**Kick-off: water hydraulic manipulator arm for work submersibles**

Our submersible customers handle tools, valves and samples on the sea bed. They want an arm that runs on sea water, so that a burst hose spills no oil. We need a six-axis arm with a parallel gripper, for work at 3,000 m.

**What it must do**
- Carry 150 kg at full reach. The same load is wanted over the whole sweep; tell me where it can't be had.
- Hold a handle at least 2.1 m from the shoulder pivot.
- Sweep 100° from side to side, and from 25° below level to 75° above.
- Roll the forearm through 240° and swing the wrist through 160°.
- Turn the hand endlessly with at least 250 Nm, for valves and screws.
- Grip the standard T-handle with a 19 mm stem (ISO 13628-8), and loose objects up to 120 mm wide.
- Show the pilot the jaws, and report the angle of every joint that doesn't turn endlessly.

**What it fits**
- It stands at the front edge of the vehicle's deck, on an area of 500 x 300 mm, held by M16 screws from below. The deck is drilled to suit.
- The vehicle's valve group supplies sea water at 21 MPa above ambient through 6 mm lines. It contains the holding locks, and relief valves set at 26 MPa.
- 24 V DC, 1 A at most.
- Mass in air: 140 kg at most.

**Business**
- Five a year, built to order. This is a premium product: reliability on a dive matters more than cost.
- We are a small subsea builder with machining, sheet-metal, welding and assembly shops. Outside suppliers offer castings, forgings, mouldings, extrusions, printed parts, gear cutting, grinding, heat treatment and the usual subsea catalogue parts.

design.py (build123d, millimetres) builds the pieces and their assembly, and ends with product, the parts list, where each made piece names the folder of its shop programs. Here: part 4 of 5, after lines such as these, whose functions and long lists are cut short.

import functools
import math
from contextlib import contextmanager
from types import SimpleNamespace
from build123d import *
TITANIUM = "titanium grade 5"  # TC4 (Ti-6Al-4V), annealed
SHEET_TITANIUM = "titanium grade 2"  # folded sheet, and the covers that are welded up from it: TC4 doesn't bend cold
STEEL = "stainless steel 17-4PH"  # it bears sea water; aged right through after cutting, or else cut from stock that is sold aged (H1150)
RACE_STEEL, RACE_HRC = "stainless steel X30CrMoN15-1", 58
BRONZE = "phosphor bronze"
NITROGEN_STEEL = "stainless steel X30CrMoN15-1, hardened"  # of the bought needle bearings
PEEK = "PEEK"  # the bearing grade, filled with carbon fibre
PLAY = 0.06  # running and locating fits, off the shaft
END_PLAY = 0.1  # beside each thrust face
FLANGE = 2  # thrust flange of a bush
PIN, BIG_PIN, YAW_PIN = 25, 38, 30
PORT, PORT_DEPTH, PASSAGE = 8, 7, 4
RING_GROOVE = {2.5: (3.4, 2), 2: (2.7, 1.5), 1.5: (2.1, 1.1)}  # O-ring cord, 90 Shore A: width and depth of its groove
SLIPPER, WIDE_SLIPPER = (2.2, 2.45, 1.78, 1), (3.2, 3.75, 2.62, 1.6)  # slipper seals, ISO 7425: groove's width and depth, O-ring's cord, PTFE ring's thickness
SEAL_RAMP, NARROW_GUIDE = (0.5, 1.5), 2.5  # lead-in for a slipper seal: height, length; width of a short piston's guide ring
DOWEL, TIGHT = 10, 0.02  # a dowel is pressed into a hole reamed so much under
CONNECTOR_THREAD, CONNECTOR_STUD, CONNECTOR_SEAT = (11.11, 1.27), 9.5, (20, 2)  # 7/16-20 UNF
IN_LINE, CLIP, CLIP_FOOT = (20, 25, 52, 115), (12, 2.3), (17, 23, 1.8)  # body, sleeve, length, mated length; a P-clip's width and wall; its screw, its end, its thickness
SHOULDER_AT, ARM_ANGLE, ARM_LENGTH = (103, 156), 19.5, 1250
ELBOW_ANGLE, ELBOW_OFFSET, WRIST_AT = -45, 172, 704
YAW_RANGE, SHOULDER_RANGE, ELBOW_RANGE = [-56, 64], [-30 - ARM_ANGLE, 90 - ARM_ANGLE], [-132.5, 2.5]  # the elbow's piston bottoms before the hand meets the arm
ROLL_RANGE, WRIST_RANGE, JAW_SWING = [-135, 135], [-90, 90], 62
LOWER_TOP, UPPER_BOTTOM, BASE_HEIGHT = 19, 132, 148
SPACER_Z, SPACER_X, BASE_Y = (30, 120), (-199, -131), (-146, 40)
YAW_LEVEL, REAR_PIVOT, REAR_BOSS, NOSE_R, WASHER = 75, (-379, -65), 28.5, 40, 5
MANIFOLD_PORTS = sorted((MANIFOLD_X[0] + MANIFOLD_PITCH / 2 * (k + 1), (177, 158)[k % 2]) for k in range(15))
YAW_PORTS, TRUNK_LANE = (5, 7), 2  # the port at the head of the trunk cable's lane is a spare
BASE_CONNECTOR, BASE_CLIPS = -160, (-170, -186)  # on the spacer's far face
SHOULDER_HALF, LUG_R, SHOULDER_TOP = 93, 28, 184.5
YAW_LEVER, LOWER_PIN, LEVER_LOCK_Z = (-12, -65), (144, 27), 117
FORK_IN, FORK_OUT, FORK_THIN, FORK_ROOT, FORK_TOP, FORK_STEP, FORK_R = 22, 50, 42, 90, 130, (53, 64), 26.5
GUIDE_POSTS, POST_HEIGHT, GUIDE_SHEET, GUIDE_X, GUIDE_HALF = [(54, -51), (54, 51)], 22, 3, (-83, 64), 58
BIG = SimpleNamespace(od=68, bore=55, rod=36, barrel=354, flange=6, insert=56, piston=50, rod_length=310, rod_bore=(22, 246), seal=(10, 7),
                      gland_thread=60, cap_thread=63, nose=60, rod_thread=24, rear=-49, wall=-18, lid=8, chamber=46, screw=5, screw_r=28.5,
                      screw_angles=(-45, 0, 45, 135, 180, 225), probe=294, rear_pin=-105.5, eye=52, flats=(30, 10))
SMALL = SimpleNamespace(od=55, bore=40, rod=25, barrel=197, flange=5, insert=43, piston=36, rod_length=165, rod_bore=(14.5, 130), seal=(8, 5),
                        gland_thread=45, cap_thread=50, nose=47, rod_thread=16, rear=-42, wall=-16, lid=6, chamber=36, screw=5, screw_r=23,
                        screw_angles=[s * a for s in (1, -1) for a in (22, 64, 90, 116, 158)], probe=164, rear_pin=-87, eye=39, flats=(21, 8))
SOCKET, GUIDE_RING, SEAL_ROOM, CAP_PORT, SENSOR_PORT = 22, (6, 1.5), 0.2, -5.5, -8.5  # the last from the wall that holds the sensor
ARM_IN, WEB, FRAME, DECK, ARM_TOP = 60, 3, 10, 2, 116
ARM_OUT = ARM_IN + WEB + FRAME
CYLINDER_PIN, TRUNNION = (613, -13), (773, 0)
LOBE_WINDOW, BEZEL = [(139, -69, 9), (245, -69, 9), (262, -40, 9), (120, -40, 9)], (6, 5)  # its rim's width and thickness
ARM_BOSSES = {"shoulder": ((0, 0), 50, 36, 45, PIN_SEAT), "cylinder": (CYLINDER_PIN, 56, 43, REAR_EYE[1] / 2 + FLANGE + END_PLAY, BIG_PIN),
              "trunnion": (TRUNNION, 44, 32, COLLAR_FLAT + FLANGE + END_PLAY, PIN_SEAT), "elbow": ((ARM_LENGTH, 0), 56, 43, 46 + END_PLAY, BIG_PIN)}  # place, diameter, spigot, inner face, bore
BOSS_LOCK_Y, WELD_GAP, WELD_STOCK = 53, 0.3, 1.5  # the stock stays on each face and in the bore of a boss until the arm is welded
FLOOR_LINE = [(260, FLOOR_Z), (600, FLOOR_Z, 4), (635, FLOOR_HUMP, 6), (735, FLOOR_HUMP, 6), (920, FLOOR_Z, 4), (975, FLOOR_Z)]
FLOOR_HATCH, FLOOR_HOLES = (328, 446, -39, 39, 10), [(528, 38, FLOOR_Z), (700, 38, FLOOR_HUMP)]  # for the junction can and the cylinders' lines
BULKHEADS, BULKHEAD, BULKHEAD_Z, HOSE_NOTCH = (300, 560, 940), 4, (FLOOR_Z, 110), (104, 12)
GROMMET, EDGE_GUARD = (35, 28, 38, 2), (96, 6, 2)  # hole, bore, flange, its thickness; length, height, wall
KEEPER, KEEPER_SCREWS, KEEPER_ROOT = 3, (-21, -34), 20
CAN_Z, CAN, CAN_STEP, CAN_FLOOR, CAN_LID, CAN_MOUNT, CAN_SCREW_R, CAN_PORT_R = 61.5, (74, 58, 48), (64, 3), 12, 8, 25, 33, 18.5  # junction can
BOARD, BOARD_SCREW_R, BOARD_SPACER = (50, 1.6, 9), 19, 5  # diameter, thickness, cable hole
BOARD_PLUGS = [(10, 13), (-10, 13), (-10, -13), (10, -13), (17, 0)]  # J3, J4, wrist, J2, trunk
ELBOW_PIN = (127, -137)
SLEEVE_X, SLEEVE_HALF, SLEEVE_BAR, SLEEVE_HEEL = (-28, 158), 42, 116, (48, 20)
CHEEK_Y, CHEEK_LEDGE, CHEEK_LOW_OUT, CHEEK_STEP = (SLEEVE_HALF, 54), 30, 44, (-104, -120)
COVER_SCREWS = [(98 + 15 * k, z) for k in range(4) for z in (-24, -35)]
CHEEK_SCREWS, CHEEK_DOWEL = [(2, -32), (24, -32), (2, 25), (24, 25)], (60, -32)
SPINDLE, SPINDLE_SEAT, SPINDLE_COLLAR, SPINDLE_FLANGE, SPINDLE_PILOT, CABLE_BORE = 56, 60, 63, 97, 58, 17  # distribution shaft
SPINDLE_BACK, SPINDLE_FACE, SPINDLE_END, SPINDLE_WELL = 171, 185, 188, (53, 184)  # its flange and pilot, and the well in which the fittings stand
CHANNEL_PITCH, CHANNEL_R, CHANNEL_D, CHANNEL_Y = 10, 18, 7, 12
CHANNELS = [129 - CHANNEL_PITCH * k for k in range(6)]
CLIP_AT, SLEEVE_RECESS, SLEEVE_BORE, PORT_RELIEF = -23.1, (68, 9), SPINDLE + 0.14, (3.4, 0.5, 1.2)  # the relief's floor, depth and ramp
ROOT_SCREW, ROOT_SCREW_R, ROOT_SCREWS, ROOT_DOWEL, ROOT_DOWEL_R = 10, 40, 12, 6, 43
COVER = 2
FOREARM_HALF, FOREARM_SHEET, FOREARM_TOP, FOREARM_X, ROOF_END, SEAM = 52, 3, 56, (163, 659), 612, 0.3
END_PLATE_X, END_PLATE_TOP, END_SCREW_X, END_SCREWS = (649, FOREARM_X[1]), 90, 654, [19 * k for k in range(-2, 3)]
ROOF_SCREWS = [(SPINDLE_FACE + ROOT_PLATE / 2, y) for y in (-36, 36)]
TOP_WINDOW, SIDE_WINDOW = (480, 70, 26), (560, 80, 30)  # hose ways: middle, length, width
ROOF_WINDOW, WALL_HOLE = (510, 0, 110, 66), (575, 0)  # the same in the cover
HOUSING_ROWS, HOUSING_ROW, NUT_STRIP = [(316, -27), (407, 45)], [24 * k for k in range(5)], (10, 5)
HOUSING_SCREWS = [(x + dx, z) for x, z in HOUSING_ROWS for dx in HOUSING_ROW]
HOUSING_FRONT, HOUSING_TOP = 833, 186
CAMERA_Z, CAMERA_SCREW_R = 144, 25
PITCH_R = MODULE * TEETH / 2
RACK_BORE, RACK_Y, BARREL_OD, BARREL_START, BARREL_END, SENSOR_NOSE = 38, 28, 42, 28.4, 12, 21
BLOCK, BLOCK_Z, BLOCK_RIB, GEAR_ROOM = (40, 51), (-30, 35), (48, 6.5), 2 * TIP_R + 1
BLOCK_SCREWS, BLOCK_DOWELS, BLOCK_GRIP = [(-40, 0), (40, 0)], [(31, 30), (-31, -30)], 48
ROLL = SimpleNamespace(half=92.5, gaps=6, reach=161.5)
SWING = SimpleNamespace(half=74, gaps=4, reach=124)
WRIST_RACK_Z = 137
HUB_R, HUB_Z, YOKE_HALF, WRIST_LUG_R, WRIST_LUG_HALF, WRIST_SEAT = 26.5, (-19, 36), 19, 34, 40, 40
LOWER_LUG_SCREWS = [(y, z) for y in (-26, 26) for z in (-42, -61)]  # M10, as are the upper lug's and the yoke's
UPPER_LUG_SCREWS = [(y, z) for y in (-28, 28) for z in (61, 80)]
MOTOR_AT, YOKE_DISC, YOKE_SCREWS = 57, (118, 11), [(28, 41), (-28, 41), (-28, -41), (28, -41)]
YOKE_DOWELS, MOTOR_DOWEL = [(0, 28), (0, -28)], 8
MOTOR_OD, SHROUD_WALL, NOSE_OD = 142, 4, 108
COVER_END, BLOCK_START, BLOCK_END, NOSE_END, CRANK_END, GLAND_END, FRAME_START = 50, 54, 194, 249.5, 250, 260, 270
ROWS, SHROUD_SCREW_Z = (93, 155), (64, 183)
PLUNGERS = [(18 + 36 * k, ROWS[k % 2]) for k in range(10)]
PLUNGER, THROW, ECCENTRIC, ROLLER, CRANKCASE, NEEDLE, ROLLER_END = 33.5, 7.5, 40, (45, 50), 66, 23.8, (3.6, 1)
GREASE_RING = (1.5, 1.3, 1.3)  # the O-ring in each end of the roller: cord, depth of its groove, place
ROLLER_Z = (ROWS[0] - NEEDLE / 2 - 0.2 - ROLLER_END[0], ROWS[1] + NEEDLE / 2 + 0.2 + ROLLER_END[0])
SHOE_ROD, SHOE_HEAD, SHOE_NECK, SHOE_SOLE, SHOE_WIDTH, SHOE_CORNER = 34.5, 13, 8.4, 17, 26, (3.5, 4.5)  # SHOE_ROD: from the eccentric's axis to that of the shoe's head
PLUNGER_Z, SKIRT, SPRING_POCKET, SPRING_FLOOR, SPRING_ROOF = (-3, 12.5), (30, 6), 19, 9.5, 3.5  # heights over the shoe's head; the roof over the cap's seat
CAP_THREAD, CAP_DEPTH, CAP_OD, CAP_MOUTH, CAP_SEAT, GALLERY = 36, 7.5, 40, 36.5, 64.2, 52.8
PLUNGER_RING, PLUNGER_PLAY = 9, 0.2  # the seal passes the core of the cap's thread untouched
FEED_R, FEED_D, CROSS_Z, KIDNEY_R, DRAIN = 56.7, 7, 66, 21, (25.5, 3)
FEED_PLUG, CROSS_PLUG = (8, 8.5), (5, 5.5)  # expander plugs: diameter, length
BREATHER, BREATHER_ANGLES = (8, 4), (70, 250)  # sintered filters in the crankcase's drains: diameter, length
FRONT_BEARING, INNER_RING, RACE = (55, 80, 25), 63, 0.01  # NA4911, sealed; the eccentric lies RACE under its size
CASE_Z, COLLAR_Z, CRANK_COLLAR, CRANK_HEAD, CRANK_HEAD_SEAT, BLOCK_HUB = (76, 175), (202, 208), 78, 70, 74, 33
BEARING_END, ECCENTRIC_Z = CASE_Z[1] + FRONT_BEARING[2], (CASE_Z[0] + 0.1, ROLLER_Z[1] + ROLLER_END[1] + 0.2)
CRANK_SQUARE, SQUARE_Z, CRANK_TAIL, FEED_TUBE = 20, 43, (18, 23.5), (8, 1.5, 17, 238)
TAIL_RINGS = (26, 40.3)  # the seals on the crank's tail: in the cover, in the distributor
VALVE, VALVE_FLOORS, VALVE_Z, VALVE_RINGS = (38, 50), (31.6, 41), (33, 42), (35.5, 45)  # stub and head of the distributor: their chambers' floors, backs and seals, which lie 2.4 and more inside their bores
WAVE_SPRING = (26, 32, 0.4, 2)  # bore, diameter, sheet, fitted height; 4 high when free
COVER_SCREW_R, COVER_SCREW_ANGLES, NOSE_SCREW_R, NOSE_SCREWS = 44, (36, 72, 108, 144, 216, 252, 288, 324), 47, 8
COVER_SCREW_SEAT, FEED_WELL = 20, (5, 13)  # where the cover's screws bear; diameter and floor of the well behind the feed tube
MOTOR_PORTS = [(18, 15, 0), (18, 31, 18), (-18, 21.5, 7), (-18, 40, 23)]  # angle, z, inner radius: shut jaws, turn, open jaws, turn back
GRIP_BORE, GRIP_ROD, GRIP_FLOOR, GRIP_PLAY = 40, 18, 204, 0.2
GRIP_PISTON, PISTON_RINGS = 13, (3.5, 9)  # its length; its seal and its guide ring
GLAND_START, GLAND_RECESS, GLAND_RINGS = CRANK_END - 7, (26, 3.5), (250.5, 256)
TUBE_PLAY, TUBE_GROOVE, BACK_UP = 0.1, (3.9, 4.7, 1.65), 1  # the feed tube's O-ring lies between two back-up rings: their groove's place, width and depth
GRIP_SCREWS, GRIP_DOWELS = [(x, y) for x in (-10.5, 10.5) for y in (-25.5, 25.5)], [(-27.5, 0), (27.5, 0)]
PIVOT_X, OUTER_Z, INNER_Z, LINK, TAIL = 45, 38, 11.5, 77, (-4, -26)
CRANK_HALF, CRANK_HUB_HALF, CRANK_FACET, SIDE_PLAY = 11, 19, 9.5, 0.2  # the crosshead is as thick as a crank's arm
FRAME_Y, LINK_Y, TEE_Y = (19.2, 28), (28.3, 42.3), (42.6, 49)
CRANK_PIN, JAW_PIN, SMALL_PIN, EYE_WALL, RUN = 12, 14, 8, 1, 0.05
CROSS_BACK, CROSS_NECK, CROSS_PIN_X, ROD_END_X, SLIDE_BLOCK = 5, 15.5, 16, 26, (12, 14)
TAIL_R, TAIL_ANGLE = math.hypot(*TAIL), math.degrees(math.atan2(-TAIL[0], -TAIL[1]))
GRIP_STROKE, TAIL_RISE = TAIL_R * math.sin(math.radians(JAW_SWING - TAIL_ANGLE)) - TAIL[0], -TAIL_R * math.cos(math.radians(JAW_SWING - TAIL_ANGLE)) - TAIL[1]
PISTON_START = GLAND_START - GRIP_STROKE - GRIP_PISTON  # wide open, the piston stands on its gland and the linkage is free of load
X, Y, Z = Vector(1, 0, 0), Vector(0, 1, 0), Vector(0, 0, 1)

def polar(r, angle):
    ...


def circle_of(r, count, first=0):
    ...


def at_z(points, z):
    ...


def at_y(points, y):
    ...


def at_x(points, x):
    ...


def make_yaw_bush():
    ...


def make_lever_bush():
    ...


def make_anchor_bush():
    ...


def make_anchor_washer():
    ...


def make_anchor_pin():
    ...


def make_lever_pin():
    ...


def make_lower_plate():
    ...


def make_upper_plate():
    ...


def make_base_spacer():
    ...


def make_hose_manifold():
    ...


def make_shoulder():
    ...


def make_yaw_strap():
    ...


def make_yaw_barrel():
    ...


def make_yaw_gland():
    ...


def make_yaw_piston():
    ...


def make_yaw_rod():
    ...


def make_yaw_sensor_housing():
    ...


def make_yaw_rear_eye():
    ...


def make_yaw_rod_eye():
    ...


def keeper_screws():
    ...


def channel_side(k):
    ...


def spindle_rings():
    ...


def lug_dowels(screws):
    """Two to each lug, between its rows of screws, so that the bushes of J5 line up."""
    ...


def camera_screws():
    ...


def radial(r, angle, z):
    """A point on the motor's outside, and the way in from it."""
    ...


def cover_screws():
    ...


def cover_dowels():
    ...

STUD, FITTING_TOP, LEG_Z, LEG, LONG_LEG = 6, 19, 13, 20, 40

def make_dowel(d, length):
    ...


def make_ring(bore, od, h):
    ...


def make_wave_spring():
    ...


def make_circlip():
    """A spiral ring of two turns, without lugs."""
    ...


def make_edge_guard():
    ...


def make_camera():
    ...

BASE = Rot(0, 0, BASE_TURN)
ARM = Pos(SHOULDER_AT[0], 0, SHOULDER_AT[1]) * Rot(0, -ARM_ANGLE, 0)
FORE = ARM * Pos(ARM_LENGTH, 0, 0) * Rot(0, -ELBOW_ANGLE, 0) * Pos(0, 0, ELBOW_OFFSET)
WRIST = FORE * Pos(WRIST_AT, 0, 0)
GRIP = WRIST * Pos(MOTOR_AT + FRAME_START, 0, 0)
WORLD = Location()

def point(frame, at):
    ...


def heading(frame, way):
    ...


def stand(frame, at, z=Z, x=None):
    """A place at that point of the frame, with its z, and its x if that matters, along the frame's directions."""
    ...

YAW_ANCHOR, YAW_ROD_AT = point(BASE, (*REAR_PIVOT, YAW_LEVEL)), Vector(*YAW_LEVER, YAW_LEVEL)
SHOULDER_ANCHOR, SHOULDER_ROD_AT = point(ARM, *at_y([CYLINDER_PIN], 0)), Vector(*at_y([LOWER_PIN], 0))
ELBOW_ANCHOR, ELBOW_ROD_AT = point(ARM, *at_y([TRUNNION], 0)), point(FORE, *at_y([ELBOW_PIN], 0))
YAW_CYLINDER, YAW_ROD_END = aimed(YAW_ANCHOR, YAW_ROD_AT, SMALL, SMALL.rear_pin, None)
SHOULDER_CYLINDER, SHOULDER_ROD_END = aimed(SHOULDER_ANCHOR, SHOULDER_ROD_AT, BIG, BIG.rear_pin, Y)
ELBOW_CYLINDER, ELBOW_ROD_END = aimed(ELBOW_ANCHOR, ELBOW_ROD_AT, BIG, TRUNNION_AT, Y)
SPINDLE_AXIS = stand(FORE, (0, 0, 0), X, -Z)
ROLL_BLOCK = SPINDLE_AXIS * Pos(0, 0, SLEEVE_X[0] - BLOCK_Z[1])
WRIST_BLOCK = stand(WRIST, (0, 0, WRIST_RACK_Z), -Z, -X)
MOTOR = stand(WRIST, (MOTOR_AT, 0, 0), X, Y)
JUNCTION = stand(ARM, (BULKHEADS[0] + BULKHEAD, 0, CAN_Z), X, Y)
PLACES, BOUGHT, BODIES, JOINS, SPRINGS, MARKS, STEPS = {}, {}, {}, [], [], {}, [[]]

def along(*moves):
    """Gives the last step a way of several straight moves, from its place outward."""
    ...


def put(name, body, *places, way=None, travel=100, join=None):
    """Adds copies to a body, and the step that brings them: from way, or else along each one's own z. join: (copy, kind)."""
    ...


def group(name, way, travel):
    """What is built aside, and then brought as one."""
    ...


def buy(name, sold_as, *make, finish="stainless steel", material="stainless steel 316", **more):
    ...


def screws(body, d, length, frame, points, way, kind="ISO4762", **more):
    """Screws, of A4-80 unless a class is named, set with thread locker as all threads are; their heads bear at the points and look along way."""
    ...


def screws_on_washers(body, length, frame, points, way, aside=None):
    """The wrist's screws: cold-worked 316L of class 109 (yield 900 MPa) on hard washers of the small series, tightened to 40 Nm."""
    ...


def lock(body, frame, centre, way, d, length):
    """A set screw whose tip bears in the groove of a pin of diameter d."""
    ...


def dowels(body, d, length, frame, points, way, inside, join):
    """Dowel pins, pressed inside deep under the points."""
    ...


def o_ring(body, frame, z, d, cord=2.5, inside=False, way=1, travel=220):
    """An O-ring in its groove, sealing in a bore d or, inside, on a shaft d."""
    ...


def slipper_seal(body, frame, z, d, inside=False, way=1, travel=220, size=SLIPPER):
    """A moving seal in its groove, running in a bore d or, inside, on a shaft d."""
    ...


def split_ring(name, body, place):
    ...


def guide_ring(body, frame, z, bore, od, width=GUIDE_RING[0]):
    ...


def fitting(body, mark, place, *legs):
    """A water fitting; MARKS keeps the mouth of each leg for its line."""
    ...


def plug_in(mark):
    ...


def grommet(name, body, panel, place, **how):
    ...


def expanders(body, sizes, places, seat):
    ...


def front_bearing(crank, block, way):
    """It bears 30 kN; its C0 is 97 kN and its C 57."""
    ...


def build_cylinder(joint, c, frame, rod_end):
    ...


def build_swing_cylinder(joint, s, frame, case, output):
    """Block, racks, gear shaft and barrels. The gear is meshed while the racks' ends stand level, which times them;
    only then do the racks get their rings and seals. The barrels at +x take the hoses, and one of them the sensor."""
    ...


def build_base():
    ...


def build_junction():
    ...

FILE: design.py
def build_arm():
    """TIG welded, from above until the deck closes the box; the bosses are faced, and bored in line, afterwards."""
    down, bosses = heading(ARM, -Z), {}
    floor = put("Arm floor", "arm", ARM)
    bulkheads = put("Arm bulkhead", "arm", *(ARM * Pos(x, 0, 0) for x in BULKHEADS), join=(floor, "weld"))
    for s in (1, -1):
        layer = lambda y, thick: ARM * Pos(0, y if s > 0 else -y - thick, 0)
        with group(f"arm side {'far' if s > 0 else 'near'}", Y * s, 100):
            web = put("Arm web", "arm", layer(ARM_IN, WEB))
            truss = put("Arm truss", "arm", layer(ARM_IN + WEB, FRAME), way=Y * s, join=(web, "weld"))
            put("Arm bezel", "arm", layer(ARM_IN + WEB, BEZEL[1]), way=Y * s, join=(web, "weld"))
            for name, (at, *_) in ARM_BOSSES.items():
                bosses[name, s] = put(f"{name.capitalize()} boss", "arm", stand(ARM, *at_y([at], 0), Y * s, -Z), way=-Y * s, join=(web, "weld"))
                if name != "shoulder":  # there the bush's flange covers the seam
                    JOINS.append([bosses[name, s], truss, "weld"])
        JOINS.extend([tie, web, "weld"] for tie in (floor, *bulkheads))
    deck = put("Arm deck", "arm", ARM)
    JOINS.extend([deck, web, "weld"] for web in ("Arm web-1", "Arm web-2"))
    for s in (1, -1):
        put("Pin bush", "arm", stand(ARM, (0, s * ARM_OUT, 0), Y * s), join=(bosses["shoulder", s], "press"))
        put("Pin bush", "arm", stand(ARM, *at_y([TRUNNION], s * ARM_BOSSES["trunnion"][3]), -Y * s), travel=30, join=(bosses["trunnion", s], "press"))
    guard = buy("Edge guard", f"rubber edge guard for a {BULKHEAD} mm plate, {EDGE_GUARD[0]} long", make_edge_guard, finish="black rubber", material="rubber EPDM", grams=5)
    for x, plate in zip(BULKHEADS, bulkheads):
        put(guard, "arm", ARM * Pos(x, 0, BULKHEAD_Z[1] - HOSE_NOTCH[1]), join=(plate, "glue"))
        along(heading(ARM, Z) * 5, heading(ARM, X) * (FLOOR_LINE[0][0] - 20 - x if x == BULKHEADS[0] else FLOOR_LINE[-1][0] + 20 - x), down * 300)
    for x, hatch in zip(BULKHEADS[1:], (sum(FLOOR_HATCH[:2]) / 2, FLOOR_LINE[-1][0] + 20)):  # the first bulkhead carries the junction can
        grommet("Grommet", "arm", BULKHEAD, stand(ARM, (x, 0, CAN_Z), X))
        along(heading(ARM, X) * (hatch - x), down * 300)
    for at in FLOOR_HOLES:
        grommet("Floor grommet", "arm", DECK, stand(ARM, at, -Z))
    with group("junction", down, 200):
        build_junction()
    along(heading(ARM, X) * 55, down * 200)
    screws("arm", 5, 10, JUNCTION, at_z(circle_of(CAN_MOUNT, 2), -BULKHEAD), -Z)
    plug_in("trunk")
    for k in range(4):  # through the hatch, the upper two first
        plug_in(f"junction {k}")
        along(heading(ARM, X) * 18, down * 200)
    with group("elbow cylinder", down, 250):
        build_cylinder("elbow", BIG, ELBOW_CYLINDER, ELBOW_ROD_END)
    for s in (1, -1):
        put("Trunnion pin", "elbow barrel", stand(ARM, *at_y([TRUNNION], 0), Y * s), join=("Elbow barrel-1", "press"))
        put("Keeper", "arm", stand(ARM, *at_y([TRUNNION], s * ARM_OUT), Y * s, X), way=heading(ARM, -X), travel=30)
        screws("arm", 5, 12, ARM, at_y(keeper_screws(), s * (ARM_OUT + KEEPER)), Y * s, "ISO7380")
    with group("shoulder cylinder", down, 250):
        build_cylinder("shoulder", BIG, SHOULDER_CYLINDER, SHOULDER_ROD_END)
    put("Arm pin", "arm", stand(ARM, *at_y([CYLINDER_PIN], -ARM_OUT), Y), travel=170)
    lock("arm", ARM, *at_y([CYLINDER_PIN], BOSS_LOCK_Y), -Z, BIG_PIN, 10)


def build_spindle():
    """The six hoses are made up to the distribution shaft first, and drawn through the tube as it goes on. The flange's screws go in from behind, along the bare shaft."""
    axis, ahead = SPINDLE_AXIS, heading(FORE, X)
    shaft = put("Distribution shaft", "forearm", axis)
    dowels("forearm", ROOT_DOWEL, 20, axis, at_z(circle_of(ROOT_DOWEL_R, 2), SPINDLE_FACE), Z, 10, shaft)
    for k, at in enumerate(circle_of(CHANNEL_R, 6)):
        fitting("forearm", f"shaft {k}", axis * Pos(*at, SPINDLE_WELL[1]) * Rot(0, 0, 30))
    with group("forearm", ahead, 60):
        tube = put("Forearm tube", "forearm", FORE)
        put("Root plate", "forearm", FORE, way=-ahead, join=(tube, "weld"))
        put("End plate", "forearm", FORE, way=ahead, join=(tube, "weld"))
    screws("forearm", ROOT_SCREW, 30, axis, at_z(circle_of(ROOT_SCREW_R, ROOT_SCREWS, 15), SPINDLE_BACK), -Z)


def build_elbow():
    axis, ahead, back = SPINDLE_AXIS, heading(FORE, X), heading(FORE, -X)
    housing = put("Roll sleeve", "elbow", axis)
    put("Spindle bush", "elbow", axis * Pos(0, 0, SLEEVE_X[1]), stand(axis, (0, 0, SLEEVE_X[0] + SLEEVE_RECESS[1]), -Z), join=(housing, "press"))
    for z in spindle_rings()[::-1]:
        slipper_seal("elbow", axis, z, SPINDLE, True, size=WIDE_SLIPPER)
    with group("shaft and forearm", ahead, 220):
        build_spindle()
    put(buy("Circlip", "external spiral circlip for a 56 shaft, two turns of 1 mm, no lugs, 53 x 63 x 2, A4", make_circlip, flexible=True, grams=12), "forearm", axis * Pos(0, 0, CLIP_AT), way=back, travel=20)
    dowels("elbow", DOWEL, 18, axis, at_z(BLOCK_DOWELS, SLEEVE_X[0]), -Z, 9, housing)
    with group("roll cylinder", back, 60):
        build_swing_cylinder("roll", ROLL, ROLL_BLOCK, "elbow", "forearm")
    screws("elbow", 8, 60, ROLL_BLOCK, at_z(BLOCK_SCREWS, BLOCK_Z[1] - BLOCK_GRIP), -Z)
    for k, z in enumerate(CHANNELS):
        fitting("elbow", f"sleeve {k}", stand(axis, (SLEEVE_HALF, channel_side(k), z), X, Y))
    for s, name in ((1, "Far cheek"), (-1, "Near cheek")):
        dowels("elbow", DOWEL, 20, FORE, at_y([CHEEK_DOWEL], s * SLEEVE_HALF), Y * s, 10, housing)
        plate = put(name, "elbow", FORE, way=Y * s)
        screws("elbow", 8, 25, FORE, at_y(CHEEK_SCREWS, s * (CHEEK_Y[1] - 0.2)), Y * s, "ISO10642")
        put("Big pin bush", "elbow", stand(FORE, (0, s * CHEEK_LOW_OUT, -ELBOW_OFFSET), Y * s), join=(plate, "press"))


def build_cover(body, title, strip, half, way):
    """Two sides, TIG welded to a folded strip."""
    with group(title.lower(), way, 260):
        middle = put(f"{title} {strip}", body, FORE)
        for s in (1, -1):
            put(f"{title} side", body, FORE * Pos(0, half if s > 0 else -half - COVER, 0), way=Y * s, join=(middle, "weld"))
        if strip == "roof":
            name = buy("Camera", "deep-sea colour camera with wet-mate plug, 24 V 3 W, 4000 m", make_camera, finish="dark grey paint", material=TITANIUM, grams=260)
            put(name, body, stand(FORE, (HOUSING_FRONT, 0, CAMERA_Z), X, Y))
            screws(body, 4, 6, FORE, at_x(camera_screws(), HOUSING_FRONT - COVER), -X, "ISO7380")

def build_forearm():
    ahead, up = heading(FORE, X), heading(FORE, Z)
    with group("wrist fork", ahead, 40):
        lower = put("Lower lug", "forearm", WRIST)
        put("Pin bush", "forearm", WRIST * Pos(0, 0, HUB_Z[0] - FLANGE - END_PLAY), join=(lower, "press"))
        dowels("forearm", DOWEL, 20, FORE, at_x(lug_dowels(LOWER_LUG_SCREWS), END_PLATE_X[1]), -X, 10, lower)
    with group("upper lug", ahead, 40):
        upper = put("Upper lug", "forearm", WRIST)
        put("Wrist bush", "forearm", stand(WRIST, (0, 0, HUB_Z[1] + FLANGE + END_PLAY), -Z), join=(upper, "press"))
        dowels("forearm", DOWEL, 20, FORE, at_x(lug_dowels(UPPER_LUG_SCREWS), END_PLATE_X[1]), -X, 10, upper)
        dowels("forearm", DOWEL, 18, WRIST_BLOCK, at_z(BLOCK_DOWELS, BLOCK_Z[1]), -Z, 9, upper)
    for points, aside in ((LOWER_LUG_SCREWS, -Z), (UPPER_LUG_SCREWS, Z)):
        screws_on_washers("forearm", 25, FORE, at_x(points, END_PLATE_X[0]), -X, aside)
    for s, name in ((1, "Far cover"), (-1, "Near cover")):
        with group(name.lower(), Y * s, 100):
            sheet, y = put(name, "forearm", FORE), s * (FOREARM_HALF - FOREARM_SHEET) - NUT_STRIP[1] * (s > 0)
            put("Nut strip", "forearm", *(FORE * Pos(x, y, z) for x, z in HOUSING_ROWS), way=-Y * s, join=(sheet, "weld"))
    grommet("Cover grommet", "forearm", FOREARM_SHEET, stand(FORE, *at_y([WALL_HOLE], FOREARM_HALF - FOREARM_SHEET), Y))
    screws("forearm", 5, 10, FORE, at_z(ROOF_SCREWS, FOREARM_TOP), Z, "ISO7380")
    for s in (1, -1):
        screws("forearm", 5, 10, FORE, [(END_SCREW_X, s * FOREARM_HALF, z) for z in END_SCREWS], Y * s, "ISO7380")
    with group("wrist motor", ahead, 120):
        build_motor()
    with group("wrist cylinder", up, 220):
        build_swing_cylinder("wrist", SWING, WRIST_BLOCK, "forearm", "wrist")
    screws("forearm", 8, 60, WRIST_BLOCK, at_z(BLOCK_SCREWS, BLOCK_Z[1] - BLOCK_GRIP), -Z)
    build_cover("forearm", "Camera housing", "roof", FOREARM_HALF, up)
    for s in (1, -1):
        screws("forearm", 5, 10, FORE, at_y(HOUSING_SCREWS, s * (FOREARM_HALF + COVER)), Y * s, "ISO7380")


def shoe_head(angle):
    """How far from the motor's axis the head of the shoe at that angle stands."""
    along_bore, across = polar(THROW, angle)
    return along_bore + math.sqrt(SHOE_ROD ** 2 - across ** 2)


def build_motor():
    ahead, back = heading(MOTOR, Z), heading(MOTOR, -Z)
    block = put("Motor block", "wrist", MOTOR)
    expanders("wrist", FEED_PLUG, [stand(MOTOR, (*polar(FEED_R, a), BLOCK_START + FEED_PLUG[1] + 0.5), -Z) for a, _ in PLUNGERS], block)
    expanders("wrist", CROSS_PLUG, [stand(MOTOR, (*polar(MOTOR_OD / 2 - SHROUD_WALL - 0.6 - CROSS_PLUG[1], a), CROSS_Z), (*polar(1, a), 0)) for a, _ in PLUNGERS], block)
    breather = buy("Breather", "sintered filter plug 8 x 4, 20 micron, stainless, to press in", make_dowel, BREATHER[0] + 2 * TIGHT, BREATHER[1], grams=1)
    put(breather, "wrist", *(stand(MOTOR, (*polar(MOTOR_OD / 2 - SHROUD_WALL - 1 - BREATHER[1], a), sum(ROWS) / 2), (*polar(1, a), 0)) for a in BREATHER_ANGLES), travel=20, join=(block, "press"))
    put("Crank bush", "wrist", MOTOR * Pos(0, 0, CASE_Z[0] - FLANGE), travel=160, join=(block, "press"))
    with group("crank", ahead, 200):  # its collar presses the front bearing home
        crank, on_eccentric = put("Crankshaft", "hand", MOTOR), lambda z: MOTOR * Pos(THROW, 0, z)
        put("Thrust washer", "wrist", MOTOR * Pos(0, 0, BEARING_END), way=back, travel=200)
        front_bearing(crank, block, back)
        with group("roller", back, 200):
            roller = put("Roller", "roller", on_eccentric(ROLLER_Z[0]))
            put("Roller liner", "roller", on_eccentric(ROWS[0] + NEEDLE / 2 + 0.2), travel=130, join=(roller, "press"))
            needles = buy("Needle row", f"needle roller bearing, full row of 53 needles 2.5 x {NEEDLE}, DIN 5402, stainless, set in grease", make_ring, ECCENTRIC + 3 * RACE, ROLLER[0] - RACE, NEEDLE, material=NITROGEN_STEEL, grams=48)
            for z, end, s in zip(ROWS, ROLLER_Z, (-1, 1)):
                put(needles, "roller", on_eccentric(z - NEEDLE / 2), way=ahead * s)
                with group(f"roller's {'front' if s > 0 else 'rear'} end", ahead * s, 40):
                    place = stand(MOTOR, (THROW, 0, end), Z * s)
                    put("Roller bush", "roller", place, join=(roller, "press"))
                    o_ring("roller", place, -GREASE_RING[2], ECCENTRIC, GREASE_RING[0], True)
        dowels("hand", SMALL_PIN, 28, MOTOR, at_z(GRIP_DOWELS, CRANK_END), Z, 12, crank)  # in its soft end, and captive under the gripper frame
    with group("nose", ahead, 120):
        nose = put("Motor nose", "wrist", MOTOR)
        put("Nose bush", "wrist", stand(MOTOR, (0, 0, COLLAR_Z[1] + FLANGE), -Z), join=(nose, "press"))
    screws("wrist", 6, 40, MOTOR, at_z(circle_of(NOSE_SCREW_R, NOSE_SCREWS, 22.5), BLOCK_END + 29), Z)
    put("Motor shroud", "wrist", MOTOR, way=back, travel=200)
    for k, (angle, z) in enumerate(PLUNGERS, 1):
        out, body = Vector(*polar(1, angle)), f"plunger {k}"
        on_bore = lambda r: stand(MOTOR, out * r + Z * z, out, Z)
        head, seat = shoe_head(angle), CAP_SEAT
        with group(body, heading(MOTOR, out), 70):
            plunger = put("Plunger", body, on_bore(head))
            put("Plunger shoe", f"shoe {k}", stand(MOTOR, out * head + Z * z, out * head - X * THROW, Z), way=ahead, travel=40)
            put("Plunger liner", body, on_bore(head + PLUNGER_Z[0]), way=heading(MOTOR, -out), travel=30, join=(plunger, "press"))
            slipper_seal(body, on_bore(head), PLUNGER_RING, PLUNGER)
        floor, roof = head + SPRING_FLOOR, seat + SPRING_ROOF
        length = round(roof - floor, 2)
        name = buy(f"Plunger spring at {length:.0f}", "compression spring 1.6 x 18 x 42, 7 coils, stainless", make_ring, 14.8, 18, length, grams=6)
        SPRINGS.append({"copy": put(name, body, on_bore(floor), travel=60), "from": [body, on_bore(floor).position], "to": ["wrist", on_bore(roof).position]})
        with group(f"cap {k}", heading(MOTOR, out), 30):
            put("Plunger cap", "wrist", on_bore(seat))
            o_ring("wrist", on_bore(seat), -RING_GROOVE[2][0] / 2, CAP_MOUTH, 2, way=-1)
        o_ring("wrist", MOTOR * Pos(*polar(KIDNEY_R, angle)), BLOCK_START + RING_GROOVE[2][1] / 2, PASSAGE, 2, True, -1)
        between = Vector(*polar(1, angle + 18))
        screws("wrist", 5, 10, MOTOR, [between * (MOTOR_OD / 2 - 0.2) + Z * ring for ring in SHROUD_SCREW_Z], between, "ISO10642")
    dowels("wrist", MOTOR_DOWEL, 24, MOTOR, at_z(cover_dowels(), BLOCK_START), -Z, 12, block)
    put("Port plate", "wrist", MOTOR, way=back)
    with group("distributor", back, 60):
        put("Distributor", "hand", MOTOR)
        slipper_seal("hand", MOTOR, TAIL_RINGS[1], CRANK_TAIL[0], True)
        for d, z in zip(VALVE, VALVE_RINGS):
            slipper_seal("hand", MOTOR, z, d, way=-1)
    slipper_seal("hand", MOTOR, TAIL_RINGS[0], CRANK_TAIL[0], way=-1)
    with group("motor cover", back, 240):
        cover = put("Motor cover", "wrist", MOTOR)
        put("Feed tube", "wrist", MOTOR, join=(cover, "press"))
        put(buy("Valve spring", "wave spring washer 32 x 26 x 0.4, 75 N, stainless", make_wave_spring, flexible=True, grams=0.9), "wrist", MOTOR * Pos(0, 0, VALVE_Z[0] - WAVE_SPRING[3]), travel=220)
        dowels("wrist", MOTOR_DOWEL, 20, MOTOR, at_z(YOKE_DOWELS, YOKE_DISC[1]), -Z, 12, cover)
        for k, (angle, z, _) in enumerate(MOTOR_PORTS):
            at, inward = radial(MOTOR_OD / 2, angle, z)
            fitting("wrist", f"motor {k}", stand(MOTOR, at, -inward, -Z))
    screws("wrist", 6, 45, MOTOR, at_z(cover_screws(), COVER_SCREW_SEAT), -Z)
    put("Wrist yoke", "wrist", WRIST, way=back)
    for s in (1, -1):  # these come in from above and below, between hub and disc
        screws_on_washers("wrist", 25, MOTOR, at_z([at for at in YOKE_SCREWS if at[1] * s > 0], 0), -Z)
        along(back * 27, heading(MOTOR, Y * s) * 60)
    build_gripper()


def build_gripper():
    ahead, piston_at, tube, (ring, width, depth) = heading(GRIP, X), MOTOR * Pos(0, 0, PISTON_START), FEED_TUBE[0], TUBE_GROOVE
    with group("gripper piston", ahead, 80):
        put("Gripper piston", "grip", piston_at)
        slipper_seal("grip", piston_at, PISTON_RINGS[0], GRIP_BORE, way=-1)
        guide_ring("grip", piston_at, PISTON_RINGS[1], GRIP_BORE - 2 * GUIDE_RING[1], GRIP_BORE - PLAY, NARROW_GUIDE)
        back_up = buy("Back-up ring", f"split back-up ring {tube} x {tube + 2 * depth:g} x {BACK_UP}, PEEK", make_ring, tube + TIGHT, tube + 2 * depth, BACK_UP, finish="black plastic", material=PEEK, flexible=True, grams=0.1)
        for z in (ring - width / 2, ring + width / 2 - BACK_UP):
            split_ring(back_up, "grip", piston_at * Pos(0, 0, z))
        o_ring("grip", piston_at, ring, tube, 2, True, -1)
    with group("gripper gland", ahead, 80):
        put("Gripper gland", "hand", MOTOR)
        o_ring("hand", MOTOR, GLAND_START + 3, GRIP_BORE, 2, way=-1)
        slipper_seal("hand", MOTOR, GLAND_RINGS[0], GRIP_ROD, True, -1)
        guide_ring("hand", MOTOR, GLAND_RINGS[1], GRIP_ROD, GRIP_ROD + 2 * GUIDE_RING[1], NARROW_GUIDE)
    frame = put("Gripper frame", "hand", MOTOR * Pos(0, 0, FRAME_START))
    screws("hand", 10, 35, MOTOR, at_z(GRIP_SCREWS, FRAME_START), Z)
    dowels("grip", SMALL_PIN, 28, GRIP, [(CROSS_PIN_X, 0, 0)], Z, 14, put("Crosshead", "grip", GRIP, way=ahead))
    for half, place in (("upper", GRIP), ("lower", GRIP * Rot(180, 0, 0))):
        pivot, body = place * Pos(PIVOT_X, 0, OUTER_Z), f"{half} crank"
        with group(body, heading(place, Z), 60):
            crank = put("Bell crank", body, pivot)
            put("Link bush", body, *(stand(pivot, (x, -CRANK_HUB_HALF, 0), Y) for x in (0, LINK)), join=(crank, "press"))
            put("Slide block", f"{half} slide", stand(pivot, *at_y([TAIL], 0), Y, X), way=heading(place, -Z))
            dowels(body, SMALL_PIN, 36, pivot, at_y([TAIL], 0), Y, 18, crank)
        dowels("hand", CRANK_PIN, 2 * FRAME_Y[1], pivot, [(0, 0, 0)], Y, FRAME_Y[1], frame)
        for k, (s, y) in enumerate(((1, LINK_Y[0]), (-1, -LINK_Y[1])), 1):
            body, at = f"{half} link {k}", place * Pos(PIVOT_X, y, INNER_Z)
            with group(body, ahead, 120):
                link = put("Guide link", body, at)
                for name, x in (("Eye bush", 0), ("Jaw bush", LINK)):
                    put(name, body, stand(at, (x, 0, 0), Y), join=(link, "press"))
            dowels("hand", CRANK_PIN, 28, place, [(PIVOT_X, s * TEE_Y[1], INNER_Z)], Y * s, 28, frame)
        body, at = f"{half} jaw", place * Pos(PIVOT_X + LINK, 0, 0)
        jaw = put("Jaw", body, at, way=ahead, travel=120)
        for d, length, z in ((CRANK_PIN, 2 * FRAME_Y[1], OUTER_Z), (JAW_PIN, 85, INNER_Z)):
            dowels(body, d, length, at, [(0, 0, z)], Y, length / 2, jaw)


def build_all():
    build_base()
    with group("upper arm", heading(SHOULDER_CYLINDER, -Z), 200):
        build_arm()
    put("Shoulder pin", "shoulder", stand(WORLD, *at_y([SHOULDER_AT], -SHOULDER_HALF), Y), travel=210)
    lock("shoulder", WORLD, *at_y([SHOULDER_AT], SHOULDER_HALF - 9), Z, PIN, 16)
    put("Shoulder rod pin", "shoulder", stand(WORLD, *at_y([LOWER_PIN], -FORK_OUT), Y), travel=160)
    lock("shoulder", WORLD, *at_y([LOWER_PIN], FORK_OUT - 14), -Z, PIN, 12)
    with group("elbow", heading(FORE, Z), 220):
        build_elbow()
    put("Arm pin", "arm", stand(ARM, (ARM_LENGTH, -ARM_OUT, 0), Y), travel=170)
    lock("arm", ARM, (ARM_LENGTH, BOSS_LOCK_Y, 0), -Z, BIG_PIN, 10)
    put("Elbow rod pin", "elbow", stand(FORE, *at_y([ELBOW_PIN], -CHEEK_LOW_OUT), Y), travel=130)
    lock("elbow", FORE, *at_y([ELBOW_PIN], CHEEK_LOW_OUT - 11), X, PIN, 16)
    build_cover("elbow", "Elbow cover", "back", CHEEK_Y[1], heading(FORE, Z))
    for s in (1, -1):
        screws("elbow", 6, 25, FORE, at_y(COVER_SCREWS, s * (CHEEK_Y[1] + COVER)), Y * s, "ISO7380")
    build_forearm()


build_all()


# ================================================================ Hoses, pipes and cables
HOSE, PIPE, CABLE, GUARD = (6, "black rubber"), (6, "stainless steel"), (5, "black rubber"), (19, "black plastic")
LOOP_REACH, LOOP_R = 200, 50
YAW_LOOP_Y = -8  # where the half circle of the yaw cylinder's rear hose begins
LANE_PITCH, LANE_Z, GUIDE_Z = 7, BULKHEAD_Z[1] - HOSE_NOTCH[1] / 2, SHOULDER_TOP + POST_HEIGHT / 2
LANES = [k for k in range(len(MANIFOLD_PORTS)) if k not in YAW_PORTS]  # from the far side to the near side
FRAMES = {"frame": BASE, "shoulder": WORLD, "arm": ARM, "elbow": FORE, "forearm": FORE, "wrist": FORE}
CABLES = []


def via(body, *stations):
    """Stations (point, direction) in the frame of a link."""
    return [[body, point(FRAMES[body], at), heading(FRAMES[body], way)] for at, way in stations]


def line(kind, start, stations, end, legs=(0, -1)):
    """A line from a leg of one fitting, or from a station, to a leg of another."""
    body, at, way = MARKS[end][legs[1]]
    CABLES.append({"d": kind[0], "finish": kind[1], "through": [*([list(MARKS[start][legs[0]])] if start else []), *stations, [body, at, -way]]})


def lane_y(lane):
    return LANE_PITCH * (len(LANES) // 2 - lane)


def over_shoulder(lane):
    """From the manifold, in a bow for J1, under the hose guide and into the arm."""
    (x, z), y = MANIFOLD_PORTS[LANES[lane]], lane_y(lane)
    return [*via("frame", ((x, y - 25, z), Y), ((x + 25, y, z), X), ((-140, y + 22, BASE_HEIGHT + 12), (1, 0.2, 0))),
            *via("shoulder", ((GUIDE_POSTS[0][0] - 10, y, GUIDE_Z), X)), *via("arm", ((150, y, 15), X))]


def through_arm(lane, count):
    """On through the notches of so many bulkheads."""
    y = lane_y(lane)
    return over_shoulder(lane) + via("arm", ((BULKHEADS[0] - 40, y, LANE_Z), X), ((BULKHEADS[count - 1] + 10, y, LANE_Z), X))


def elbow_fold(y, z=LANE_Z):
    """The slack for J3 lies folded in the arm's last bay."""
    r = (z - 22) / 4
    return via("arm", ((1100, y, z), X), ((1100 + r, y, z - r), -Z), ((1100, y, z - 2 * r), -X), ((1030, y, z - 2 * r), -X), ((1030 - r, y, z - 3 * r), -Z), ((1030, y, z - 4 * r), X))


def yaw_loop():
    """The slack for the yaw barrel's swing: a half circle of seven diameters' radius round the far edge of the upper plate, which rolls as the port moves."""
    x, z = MANIFOLD_PORTS[YAW_PORTS[0]]
    r, port_x = (z - YAW_LEVEL) / 2, REAR_PIVOT[0] - SMALL.rear_pin + CAP_PORT
    return via("frame", ((x, YAW_LOOP_Y, z), Y), (((x + port_x) / 2, YAW_LOOP_Y + r, z - r), -Z))


def lay_base_and_arm():
    down = lambda k: via("frame", ((MANIFOLD_PORTS[k][0], -50, MANIFOLD_PORTS[k][1] - 21), -Z))
    line(HOSE, f"base {YAW_PORTS[0]}", yaw_loop(), "yaw out")
    line(HOSE, f"base {YAW_PORTS[1]}", down(YAW_PORTS[1]) + via("frame", ((-250, -20, YAW_LEVEL + 10), (1, 0, -0.6))), "yaw in")
    beside = BASE_Y[1] + CLIP[1] + IN_LINE[0] / 2
    line(CABLE, "base connector", via("frame", ((BASE_CONNECTOR + 20, beside + 20, YAW_LEVEL), Y), ((BASE_CONNECTOR, beside + 40, YAW_LEVEL), -X), ((-270, beside + 40, YAW_LEVEL + 20), -X)), "yaw sensor")
    feed = lambda lane: f"base {LANES[lane]}"
    line(HOSE, feed(0), over_shoulder(0), "shoulder in")
    line(HOSE, feed(1), through_arm(1, 1) + via("arm", ((440, 42, LANE_Z - 2), X)) + through_floor(0, -9.5), "shoulder out")
    rise = via("frame", *(((BASE_CONNECTOR + 20, beside, z), Z) for z in (YAW_LEVEL + 20, UPPER_BOTTOM)), ((BASE_CONNECTOR + 50, beside, BASE_HEIGHT + 15), (1, 0, 0.2)))
    line(CABLE, "base connector", rise + over_shoulder(TRUNK_LANE)[3:4] + via("arm", ((130, lane_y(TRUNK_LANE), 4), X), ((190, 8, 34), (1, -0.3, 1))), "trunk")
    line(HOSE, feed(3), through_arm(3, 2) + via("arm", ((674, 36, LANE_Z), (1, 0.15, 0))) + through_floor(1, 6), "elbow out")
    line(HOSE, feed(4), through_arm(4, 3) + via("arm", ((1005, 38, 70), (0.6, 0.3, -1))), "elbow in")
    line(CABLE, "junction 3", via("arm", ((490, 30, CAN_Z + 5), (1, 0.3, 0))), "shoulder sensor")
    line(CABLE, "junction 0", via("arm", ((BULKHEADS[1], 9, CAN_Z + 2), X), ((668, 34, LANE_Z - 9), (1, 0.3, 0))), "elbow sensor")
    for lane, s in ((5, 1), (12, -1)):
        y = lane_y(lane)
        line(HOSE, feed(lane), through_arm(lane, 3) + elbow_fold(y) + via("arm", ((1110, RACK_Y if s > 0 else y, 22), X)), f"roll 1 {s}")
    line(CABLE, "junction 1", through_holes(3) + elbow_fold(30, LANE_Z - 10) + via("arm", ((1110, 44, 22), X)), "roll sensor")
    for lane, k in enumerate((1, 3, 5, 4, 2, 0), 6):
        y, layer = channel_side(k), k // 2
        line(HOSE, feed(lane), through_arm(lane, 3) + elbow_fold(lane_y(lane)) + via("arm", ((1085, lane_y(lane), 24 + 9 * layer), X), ((1150, y / 3, 42 + 9 * layer), (1, 0, 0.2)))
             + via("elbow", ((-63, y / 3, -158 + 9 * layer), (1, 0, 0.9)), ((20, y, -102 + 8 * layer), (1, 0, 0.1)), ((CHANNELS[k] - 24, y, -100 + 8 * layer), X)), f"sleeve {k}")


def through_holes(y):
    """Through the grommets of two bulkheads, and over the floor's hump between them."""
    return via("arm", ((BULKHEADS[1], y, CAN_Z + 4), X), *(((x, y, z + 10), X) for x, z, _ in FLOOR_LINE[2:4]), ((BULKHEADS[2] + BULKHEAD, y, CAN_Z + 4), X))


def through_floor(k, dx):
    x, y, z = FLOOR_HOLES[k]
    return via("arm", ((x + dx, y + 4, z - DECK / 2), -Z))


def wrist_loop(out, level):
    """The slack for J5: the hand's four hoses leave the cover's grommet as one bundle, in a spiral guard."""
    x, y, r = WALL_HOLE[0] - out, LOOP_REACH + out, LOOP_R + out
    return via("forearm", ((x, FOREARM_HALF - 12, level), Y), ((x, y - r, level), Y), ((x + r, y, level), X), ((WRIST_AT + 15, y, level), X))

def lay_forearm():
    over = BARREL_OD / 2 + LEG_Z
    behind, above = SLEEVE_X[0] - BLOCK_Z[1] - over, WRIST_RACK_Z + over
    for s, lift in ((1, 0), (-1, PIPE[0] + 0.5)):  # each pipe feeds the opposite end of the other rack
        line(PIPE, f"roll 1 {s}", via("elbow", ((behind, s * RACK_Y, 0), Z), ((behind - lift, 0, 65), (0, -0.8 * s, 1))), f"roll -1 {-s}")
        line(PIPE, f"wrist 1 {s}", via("forearm", ((WRIST_AT, 0, above + lift), (1, -0.6 * s, 0))), f"wrist -1 {-s}")
    run = lambda k, x: ((x, *polar(CHANNEL_R, 60 * k - 90)), X)
    for k, s in ((2, 1), (4, -1)):
        line(HOSE, f"shaft {k}", via("forearm", run(k, 420), ((TOP_WINDOW[0], 8 * s, 34), (1, 0, 1.2)), ((514, 14 * s, 130), (0.5, 0.1 * s, 1))), f"wrist 1 {s}")
    for k, motor, out, level in ((3, 1, 3.2, 3.2), (1, 0, -3.2, 3.2), (5, 2, -3.2, -3.2), (0, 3, 3.2, -3.2)):
        line(HOSE, f"shaft {k}", via("forearm", run(k, 280), ((500, out - 6, level), X), ((WALL_HOLE[0] - 40, out - 6, level), X)) + wrist_loop(out, level), f"motor {motor}")
    CABLES.append({"d": GUARD[0], "finish": GUARD[1], "through": wrist_loop(0, 0)})
    MARKS["camera"] = [("forearm", point(FORE, (HOUSING_FRONT - 14, 0, CAMERA_Z)), heading(FORE, -X))]
    for y, end, last in ((-3, "camera", [((590, -43, HOUSING_TOP - 12), X), ((WRIST_AT - 10, -34, HOUSING_TOP - 6), (1, -0.3, 0)), ((765, 0, HOUSING_TOP - 11), (1, 0, -0.35))]),
                         (3, "wrist sensor", [])):
        line(CABLE, "junction 2", through_holes(y - 6) + elbow_fold(y - 52, LANE_Z - 10) + via("elbow", ((-104, y - 12, -150), Z), ((-104, y, -20), Z), ((-84, y, 0), X))
             + via("forearm", ((360, y, 0), X), ((420, y, 16), (1, 0, 0.1)), ((TOP_WINDOW[0] - 18, y, 34), (1, 0, 1.2)), ((500, y, 100), (0.5, 0, 1)), *last), end)


def lay_junction():
    """Pigtails from the can's connectors to the plugs on its board, and from each cylinder's connector to its sensor."""
    CABLES.extend({"d": 2, "finish": "black plastic", "through": MARKS[f"{name} pigtail"]} for name in ("yaw", "shoulder", "elbow"))
    inside = lambda at, way: ["arm", point(JUNCTION, at), heading(JUNCTION, way)]
    top = CAN_FLOOR + BOARD_SPACER + BOARD[1]
    for (x, y), plug in zip(circle_of(CAN_PORT_R, 4, 45), BOARD_PLUGS):
        CABLES.append({"d": 2, "finish": "black plastic", "through": [inside((x, y, CAN[2] + CAN_LID - CONNECTOR_STUD), -Z), inside((x, y, CAN[2] - 8), -Z), inside((*plug, top), -Z)]})
    x, y = BOARD_PLUGS[-1]
    CABLES.append({"d": 2, "finish": "black plastic", "through": [inside((0, 0, CONNECTOR_STUD), Z), inside((0, 0, top + 8), Z), inside((x / 2, y / 2, top + 16), (x, y, 0)), inside((x, y, top + 8), -Z), inside((x, y, top), -Z)]})


lay_base_and_arm()
lay_forearm()
lay_junction()

# ================================================================ Materials and motion
BARE, DARK, LIGHT, BRIGHT, TAN = "titanium", "#4b4b4b paint", "#9a9a9a paint", "stainless steel", "#c4bb9e plastic"
PAINTED = {"Arm truss": DARK, "Arm bezel": DARK, "Arm deck": DARK, "Arm bulkhead": DARK, "Shoulder boss": DARK, "Cylinder boss": DARK, "Trunnion boss": DARK, "Elbow boss": DARK,
           "Elbow cover side": DARK, "Elbow cover back": DARK, "Far cover": DARK, "Near cover": DARK, "Nut strip": DARK, "Arm web": LIGHT, "Camera housing side": LIGHT, "Camera housing roof": LIGHT}
SHEET_WORK = ("Arm deck", "Arm floor", "Elbow cover back", "Elbow cover side", "Far cover", "Near cover", "Nut strip", "Camera housing roof", "Camera housing side")


def stuff(name):
    """Material and finish of a made piece."""
    kind = name.split()[-1].lower()
    if kind == "board":
        return "FR4", "green plastic"
    if kind in ("bush", "washer", "liner", "shoe") or name in ("Port plate", "Stop tube"):
        return PEEK, TAN
    if name == "Slide block":
        return BRONZE, "bronze"
    if name in ("Crankshaft", "Roller"):
        return RACE_STEEL, BRIGHT
    if kind in ("pin", "rod", "rack", "gear", "plunger", "shaft", "distributor", "crosshead") or name in ("Motor cover", "Rod eye", "Yaw rod eye", "Gripper piston", "Feed tube"):
        return STEEL, BRIGHT
    if kind == "barrel" and name.startswith(("Roll", "Wrist")):
        return STEEL, BRIGHT
    return SHEET_TITANIUM if name in SHEET_WORK else TITANIUM, PAINTED.get(name, BARE)


def folder(name):
    return name.lower().replace(" ", "_")


def threads(shape):
    """The threads of a piece, as its features give them."""
    found = []
    for f in shape.features:
        if f["kind"] == "thread":
            found.append({"male": f["male"], "d": f["d"], "pitch": f["pitch"], "from": f["at"], "to": f["to"]})
        elif f["kind"] == "tap":
            found.append({"male": False, "d": f["d"], "pitch": f["pitch"], "from": f["at"], "to": Vector(f["at"]) + Vector(f["way"]) * f["depth"]})
    return {"threads": found} if found else {}


def bought(name):
    make, *sizes = BOUGHT[name][0]
    return make(*sizes)


def entry(name):
    if name in BOUGHT:
        return {**BOUGHT[name][1], **threads(bought(name))}
    material, finish = stuff(name)
    return {"folder": folder(name), "material": material, "finish": finish, **threads(globals()[f"make_{folder(name)}"]())}


def joint(name, kind, on, moves, at, axis, span=None, **more):
    return {"name": name, "type": kind, "on": on, "moves": moves, "at": at, "axis": axis, **({"range": span} if span else {}), **more}


JOINTS = [
    joint("yaw", "hinge", "frame", "shoulder", (0, 0, YAW_LEVEL), Z, YAW_RANGE),
    joint("shoulder", "hinge", "shoulder", "arm", ARM.position, -Y, SHOULDER_RANGE),
    joint("elbow", "hinge", "arm", "elbow", point(ARM, X * ARM_LENGTH), -Y, ELBOW_RANGE),
    joint("roll", "hinge", "elbow", "forearm", point(FORE, X * 70), heading(FORE, X), ROLL_RANGE),
    joint("wrist", "hinge", "forearm", "wrist", WRIST.position, heading(WRIST_BLOCK, Z), WRIST_RANGE),
    joint("hand", "hinge", "wrist", "hand", point(MOTOR, Z * 220), heading(MOTOR, Z)),
    joint("grip", "slide", "hand", "grip", point(MOTOR, Z * PISTON_START), heading(MOTOR, Z), [0, GRIP_STROKE]),
    joint("roller", "hinge", "hand", "roller", point(MOTOR, (THROW, 0, sum(ROWS) / 2)), heading(MOTOR, Z))]
LOOPS, COUPLES, FOLLOWERS = [], [], []


def stroke(name, anchor, eye):
    """What a cylinder travels over its joint's range."""
    hinge = next(j for j in JOINTS if j["name"] == name)
    way = -1 if name == "shoulder" else 1  # there the barrel rides on the moving link
    lengths = [(Vertex(*eye).rotate(Axis(hinge["at"], hinge["axis"]), way * angle).center() - anchor).length for angle in hinge["range"]]
    return sorted(length - (eye - anchor).length for length in lengths)


for name, on, to, place, anchor, eye, axis in (("yaw", "frame", "shoulder", YAW_CYLINDER, YAW_ANCHOR, YAW_ROD_AT, Z), ("shoulder", "arm", "shoulder", SHOULDER_CYLINDER, SHOULDER_ANCHOR, SHOULDER_ROD_AT, Y),
                                               ("elbow", "arm", "elbow", ELBOW_CYLINDER, ELBOW_ANCHOR, ELBOW_ROD_AT, Y)):
    JOINTS += [joint(f"{name} barrel", "hinge", on, f"{name} barrel", anchor, axis), joint(f"{name} rod", "slide", f"{name} barrel", f"{name} rod", point(place, Z * 170), heading(place, Z), stroke(name, anchor, eye))]
    LOOPS.append({"between": [f"{name} rod", to], "at": eye, "axis": axis})
for name, on, place, span in (("roll", "elbow", ROLL_BLOCK, ROLL_RANGE), ("wrist", "forearm", WRIST_BLOCK, WRIST_RANGE)):
    for k, s in ((1, 1), (2, -1)):
        JOINTS.append(joint(f"{name} rack {k}", "slide", on, f"{name} rack {k}", point(place, Y * (s * RACK_Y)), heading(place, X * -s), [math.radians(a) * PITCH_R for a in span]))
        COUPLES.append({"follows": f"{name} rack {k}", "drive": name, "ratio": math.radians(PITCH_R), "between": [f"{name.capitalize()} rack-{k}", f"{name.capitalize()} gear-1"]})
for k, (angle, z) in enumerate(PLUNGERS, 1):
    JOINTS.append(joint(f"plunger {k}", "slide", "wrist", f"plunger {k}", point(MOTOR, (*polar(40, angle), z)), heading(MOTOR, (*polar(1, angle), 0)),
                        [shoe_head(a) - shoe_head(angle) for a in (180, 0)]))
    head_at, roller_at = point(MOTOR, (*polar(shoe_head(angle), angle), z)), point(MOTOR, (THROW, 0, z))
    JOINTS.append(joint(f"shoe {k}", "hinge", f"plunger {k}", f"shoe {k}", head_at, heading(MOTOR, Z)))
    # A shoe is not pinned to the roller: its hollow sole guides it sideways only, as an open slot does, and the spring presses it on.
    LOOPS.append({"between": [f"shoe {k}", "roller"], "type": "slot", "at": roller_at, "axis": heading(MOTOR, Z), "along": (head_at - roller_at).normalized()})
    FOLLOWERS.append({"joint": f"plunger {k}", "between": [f"Plunger shoe-{k}", "Roller-1"], "toward": -1})
for half, s in (("upper", 1), ("lower", -1)):
    on_hand = lambda x, z: point(GRIP, (x, 0, s * z))
    tail = on_hand(PIVOT_X + TAIL[0], OUTER_Z + TAIL[1])
    JOINTS += [joint(f"{half} crank", "hinge", "hand", f"{half} crank", on_hand(PIVOT_X, OUTER_Z), -Y * s), joint(f"{half} jaw", "hinge", f"{half} crank", f"{half} jaw", on_hand(PIVOT_X + LINK, OUTER_Z), Y * s),
               joint(f"{half} slide", "slide", "grip", f"{half} slide", tail, heading(GRIP, Z * s), [-TAIL[1] - TAIL_R, TAIL_RISE])]
    LOOPS.append({"between": [f"{half} slide", f"{half} crank"], "at": tail, "axis": Y})
    for k, y in ((1, s), (2, -s)):
        link, aside = f"{half} link {k}", Y * (y * sum(LINK_Y) / 2)
        JOINTS.append(joint(link, "hinge", "hand", link, on_hand(PIVOT_X, INNER_Z) + aside, -Y * s))
        LOOPS.append({"between": [link, f"{half} jaw"], "at": on_hand(PIVOT_X + LINK, INNER_Z) + aside, "axis": Y})

# At 21 MPa over the sea; peak is without friction, rated is what friction leaves. Locks in the valve group hold each pose,
# and its cross-line relief valves keep a blow on the arm from raising a locked cylinder above 26 MPa.
# A cylinder's lever changes with its joint's angle, and one figure stands for all angles
# The load chart, which the controller keeps to:
#   yaw, 26 kN out and 16 in: rated is drawing in on 66 at mid-range; 560 N m at -56 degrees and 420 at 64, where the load is drawn in before it is swung back;
#   elbow, 50 kN out and 28 in: rated is on 52, bent 45 degrees, and peak on 132; it draws in 150 kg to -120 degrees, and 95 kg to its end, on 55.
# Two rack pistons of 38 on a pitch radius of 24 give 1140 N m; the distribution shaft's seals take 90 of the roll's.
# The teeth's roots bear 280 MPa under the payload, and 410 at stall.
# Ten plungers of 33.5 with a throw of 7.5 swallow 132 cm3 a turn and give 440 N m; shoes, seals and distributor take about a quarter.
# The gripper shuts with 20 kN, 3.4 kN at each jaw. The payload hangs by its handle in the notch, which is 100 long and holds it against 340 N m, or 420 on the locks.
DRIVES = [
    {"joint": "yaw", "by": ["Yaw barrel-1", "Yaw piston-1"], "rated": 950, "peak": 1740, "speed": 20},
    {"joint": "shoulder", "by": ["Shoulder barrel-1", "Piston-2"], "rated": 6000, "peak": 6700, "speed": 15},
    {"joint": "elbow", "by": ["Elbow barrel-1", "Piston-1"], "rated": 2400, "peak": 6500, "speed": 15},
    {"joint": "roll", "by": ["Roll barrel-1", "Roll rack-1"], "rated": 860, "peak": 1140, "speed": 30},
    {"joint": "wrist", "by": ["Wrist barrel-1", "Wrist rack-1"], "rated": 950, "peak": 1140, "speed": 30},
    {"joint": "hand", "by": ["Motor block-1", "Crankshaft-1"], "rated": 320, "peak": 440, "speed": 90},
    {"joint": "grip", "by": ["Crankshaft-1", "Gripper piston-1"], "rated": 18000, "peak": 20000, "speed": 10}]

BAR = 210


def inside(mark):
    """A point just inside a fitting's mouth."""
    _, at, way = MARKS[mark][0]
    return at - way * 2


if __name__ == "__main__":
    assembly = Compound(children=[
        PLACES["Lower plate"][0] * make_lower_plate(),  # Lower plate-1
        PLACES["Base spacer"][0] * make_base_spacer(),  # Base spacer-1
        *[at * bought("Dowel 16x32") for at in PLACES["Dowel 16x32"]],  # Dowel 16x32
        *[at * bought("Screw M12x30") for at in PLACES["Screw M12x30"]],  # Screw M12x30
        *[at * make_anchor_washer() for at in PLACES["Anchor washer"]],  # Anchor washer
        PLACES["Shoulder"][0] * make_shoulder(),  # Shoulder-1
        *[at * make_yaw_bush() for at in PLACES["Yaw bush"]],  # Yaw bush
        PLACES["Yaw barrel"][0] * make_yaw_barrel(),  # Yaw barrel-1
        PLACES["Yaw piston"][0] * make_yaw_piston(),  # Yaw piston-1
        *[at * bought("Ring magnet 20") for at in PLACES["Ring magnet 20"]],  # Ring magnet 20
        PLACES["Guide ring 37x40x6"][0] * bought("Guide ring 37x40x6"),  # Guide ring 37x40x6-1
        *[at * bought("U-cup 32x40") for at in PLACES["U-cup 32x40"]],  # U-cup 32x40
        PLACES["O-ring 15x2"][0] * bought("O-ring 15x2"),  # O-ring 15x2-1
        PLACES["Yaw rod"][0] * make_yaw_rod(),  # Yaw rod-1
        PLACES["Yaw gland"][0] * make_yaw_gland(),  # Yaw gland-1
        PLACES["U-cup 25x33"][0] * bought("U-cup 25x33"),  # U-cup 25x33-1
        PLACES["Guide ring 25x28x6"][0] * bought("Guide ring 25x28x6"),  # Guide ring 25x28x6-1
        PLACES["O-ring 25x2"][0] * bought("O-ring 25x2"),  # O-ring 25x2-1
        PLACES["O-ring 36x2.5"][0] * bought("O-ring 36x2.5"),  # O-ring 36x2.5-1
        PLACES["Yaw rod eye"][0] * make_yaw_rod_eye(),  # Yaw rod eye-1
        *[at * make_lever_bush() for at in PLACES["Lever bush"]],  # Lever bush
        PLACES["Button screw M5x8"][0] * bought("Button screw M5x8"),  # Button screw M5x8-1
        PLACES["Yaw sensor housing"][0] * make_yaw_sensor_housing(),  # Yaw sensor housing-1
        PLACES["O-ring 47x2"][0] * bought("O-ring 47x2"),  # O-ring 47x2-1
        PLACES["Cylinder sensor 164"][0] * bought("Cylinder sensor 164"),  # Cylinder sensor 164-1
        *[at * bought("O-ring 15x1.5") for at in PLACES["O-ring 15x1.5"]],  # O-ring 15x1.5
        *[at * bought("Connector") for at in PLACES["Connector"]],  # Connector
        *[at * bought("O-ring 12x1.5") for at in PLACES["O-ring 12x1.5"]],  # O-ring 12x1.5
        PLACES["Yaw rear eye"][0] * make_yaw_rear_eye(),  # Yaw rear eye-1
        PLACES["O-ring 33x2"][0] * bought("O-ring 33x2"),  # O-ring 33x2-1
        *[at * bought("Screw M5x14") for at in PLACES["Screw M5x14"]],  # Screw M5x14
        *[at * make_anchor_bush() for at in PLACES["Anchor bush"]],  # Anchor bush
        *[at * bought("Elbow fitting") for at in PLACES["Elbow fitting"]],  # Elbow fitting
        PLACES["Lever pin"][0] * make_lever_pin(),  # Lever pin-1
        *[at * bought("Set screw M6x16") for at in PLACES["Set screw M6x16"]],  # Set screw M6x16
        PLACES["Upper plate"][0] * make_upper_plate(),  # Upper plate-1
        PLACES["Hose manifold"][0] * make_hose_manifold(),  # Hose manifold-1
        *[at * bought("Screw M6x20") for at in PLACES["Screw M6x20"]],  # Screw M6x20
        *[at * bought("Straight fitting") for at in PLACES["Straight fitting"]],  # Straight fitting
        PLACES["Anchor pin"][0] * make_anchor_pin(),  # Anchor pin-1
        PLACES["Base connector"][0] * bought("Base connector"),  # Base connector-1
        *[at * bought("P-clip") for at in PLACES["P-clip"]],  # P-clip
        *[at * bought("Screw M5x10") for at in PLACES["Screw M5x10"]],  # Screw M5x10
        *[at * bought("Cable plug") for at in PLACES["Cable plug"]],  # Cable plug
        PLACES["Yaw strap"][0] * make_yaw_strap(),  # Yaw strap-1
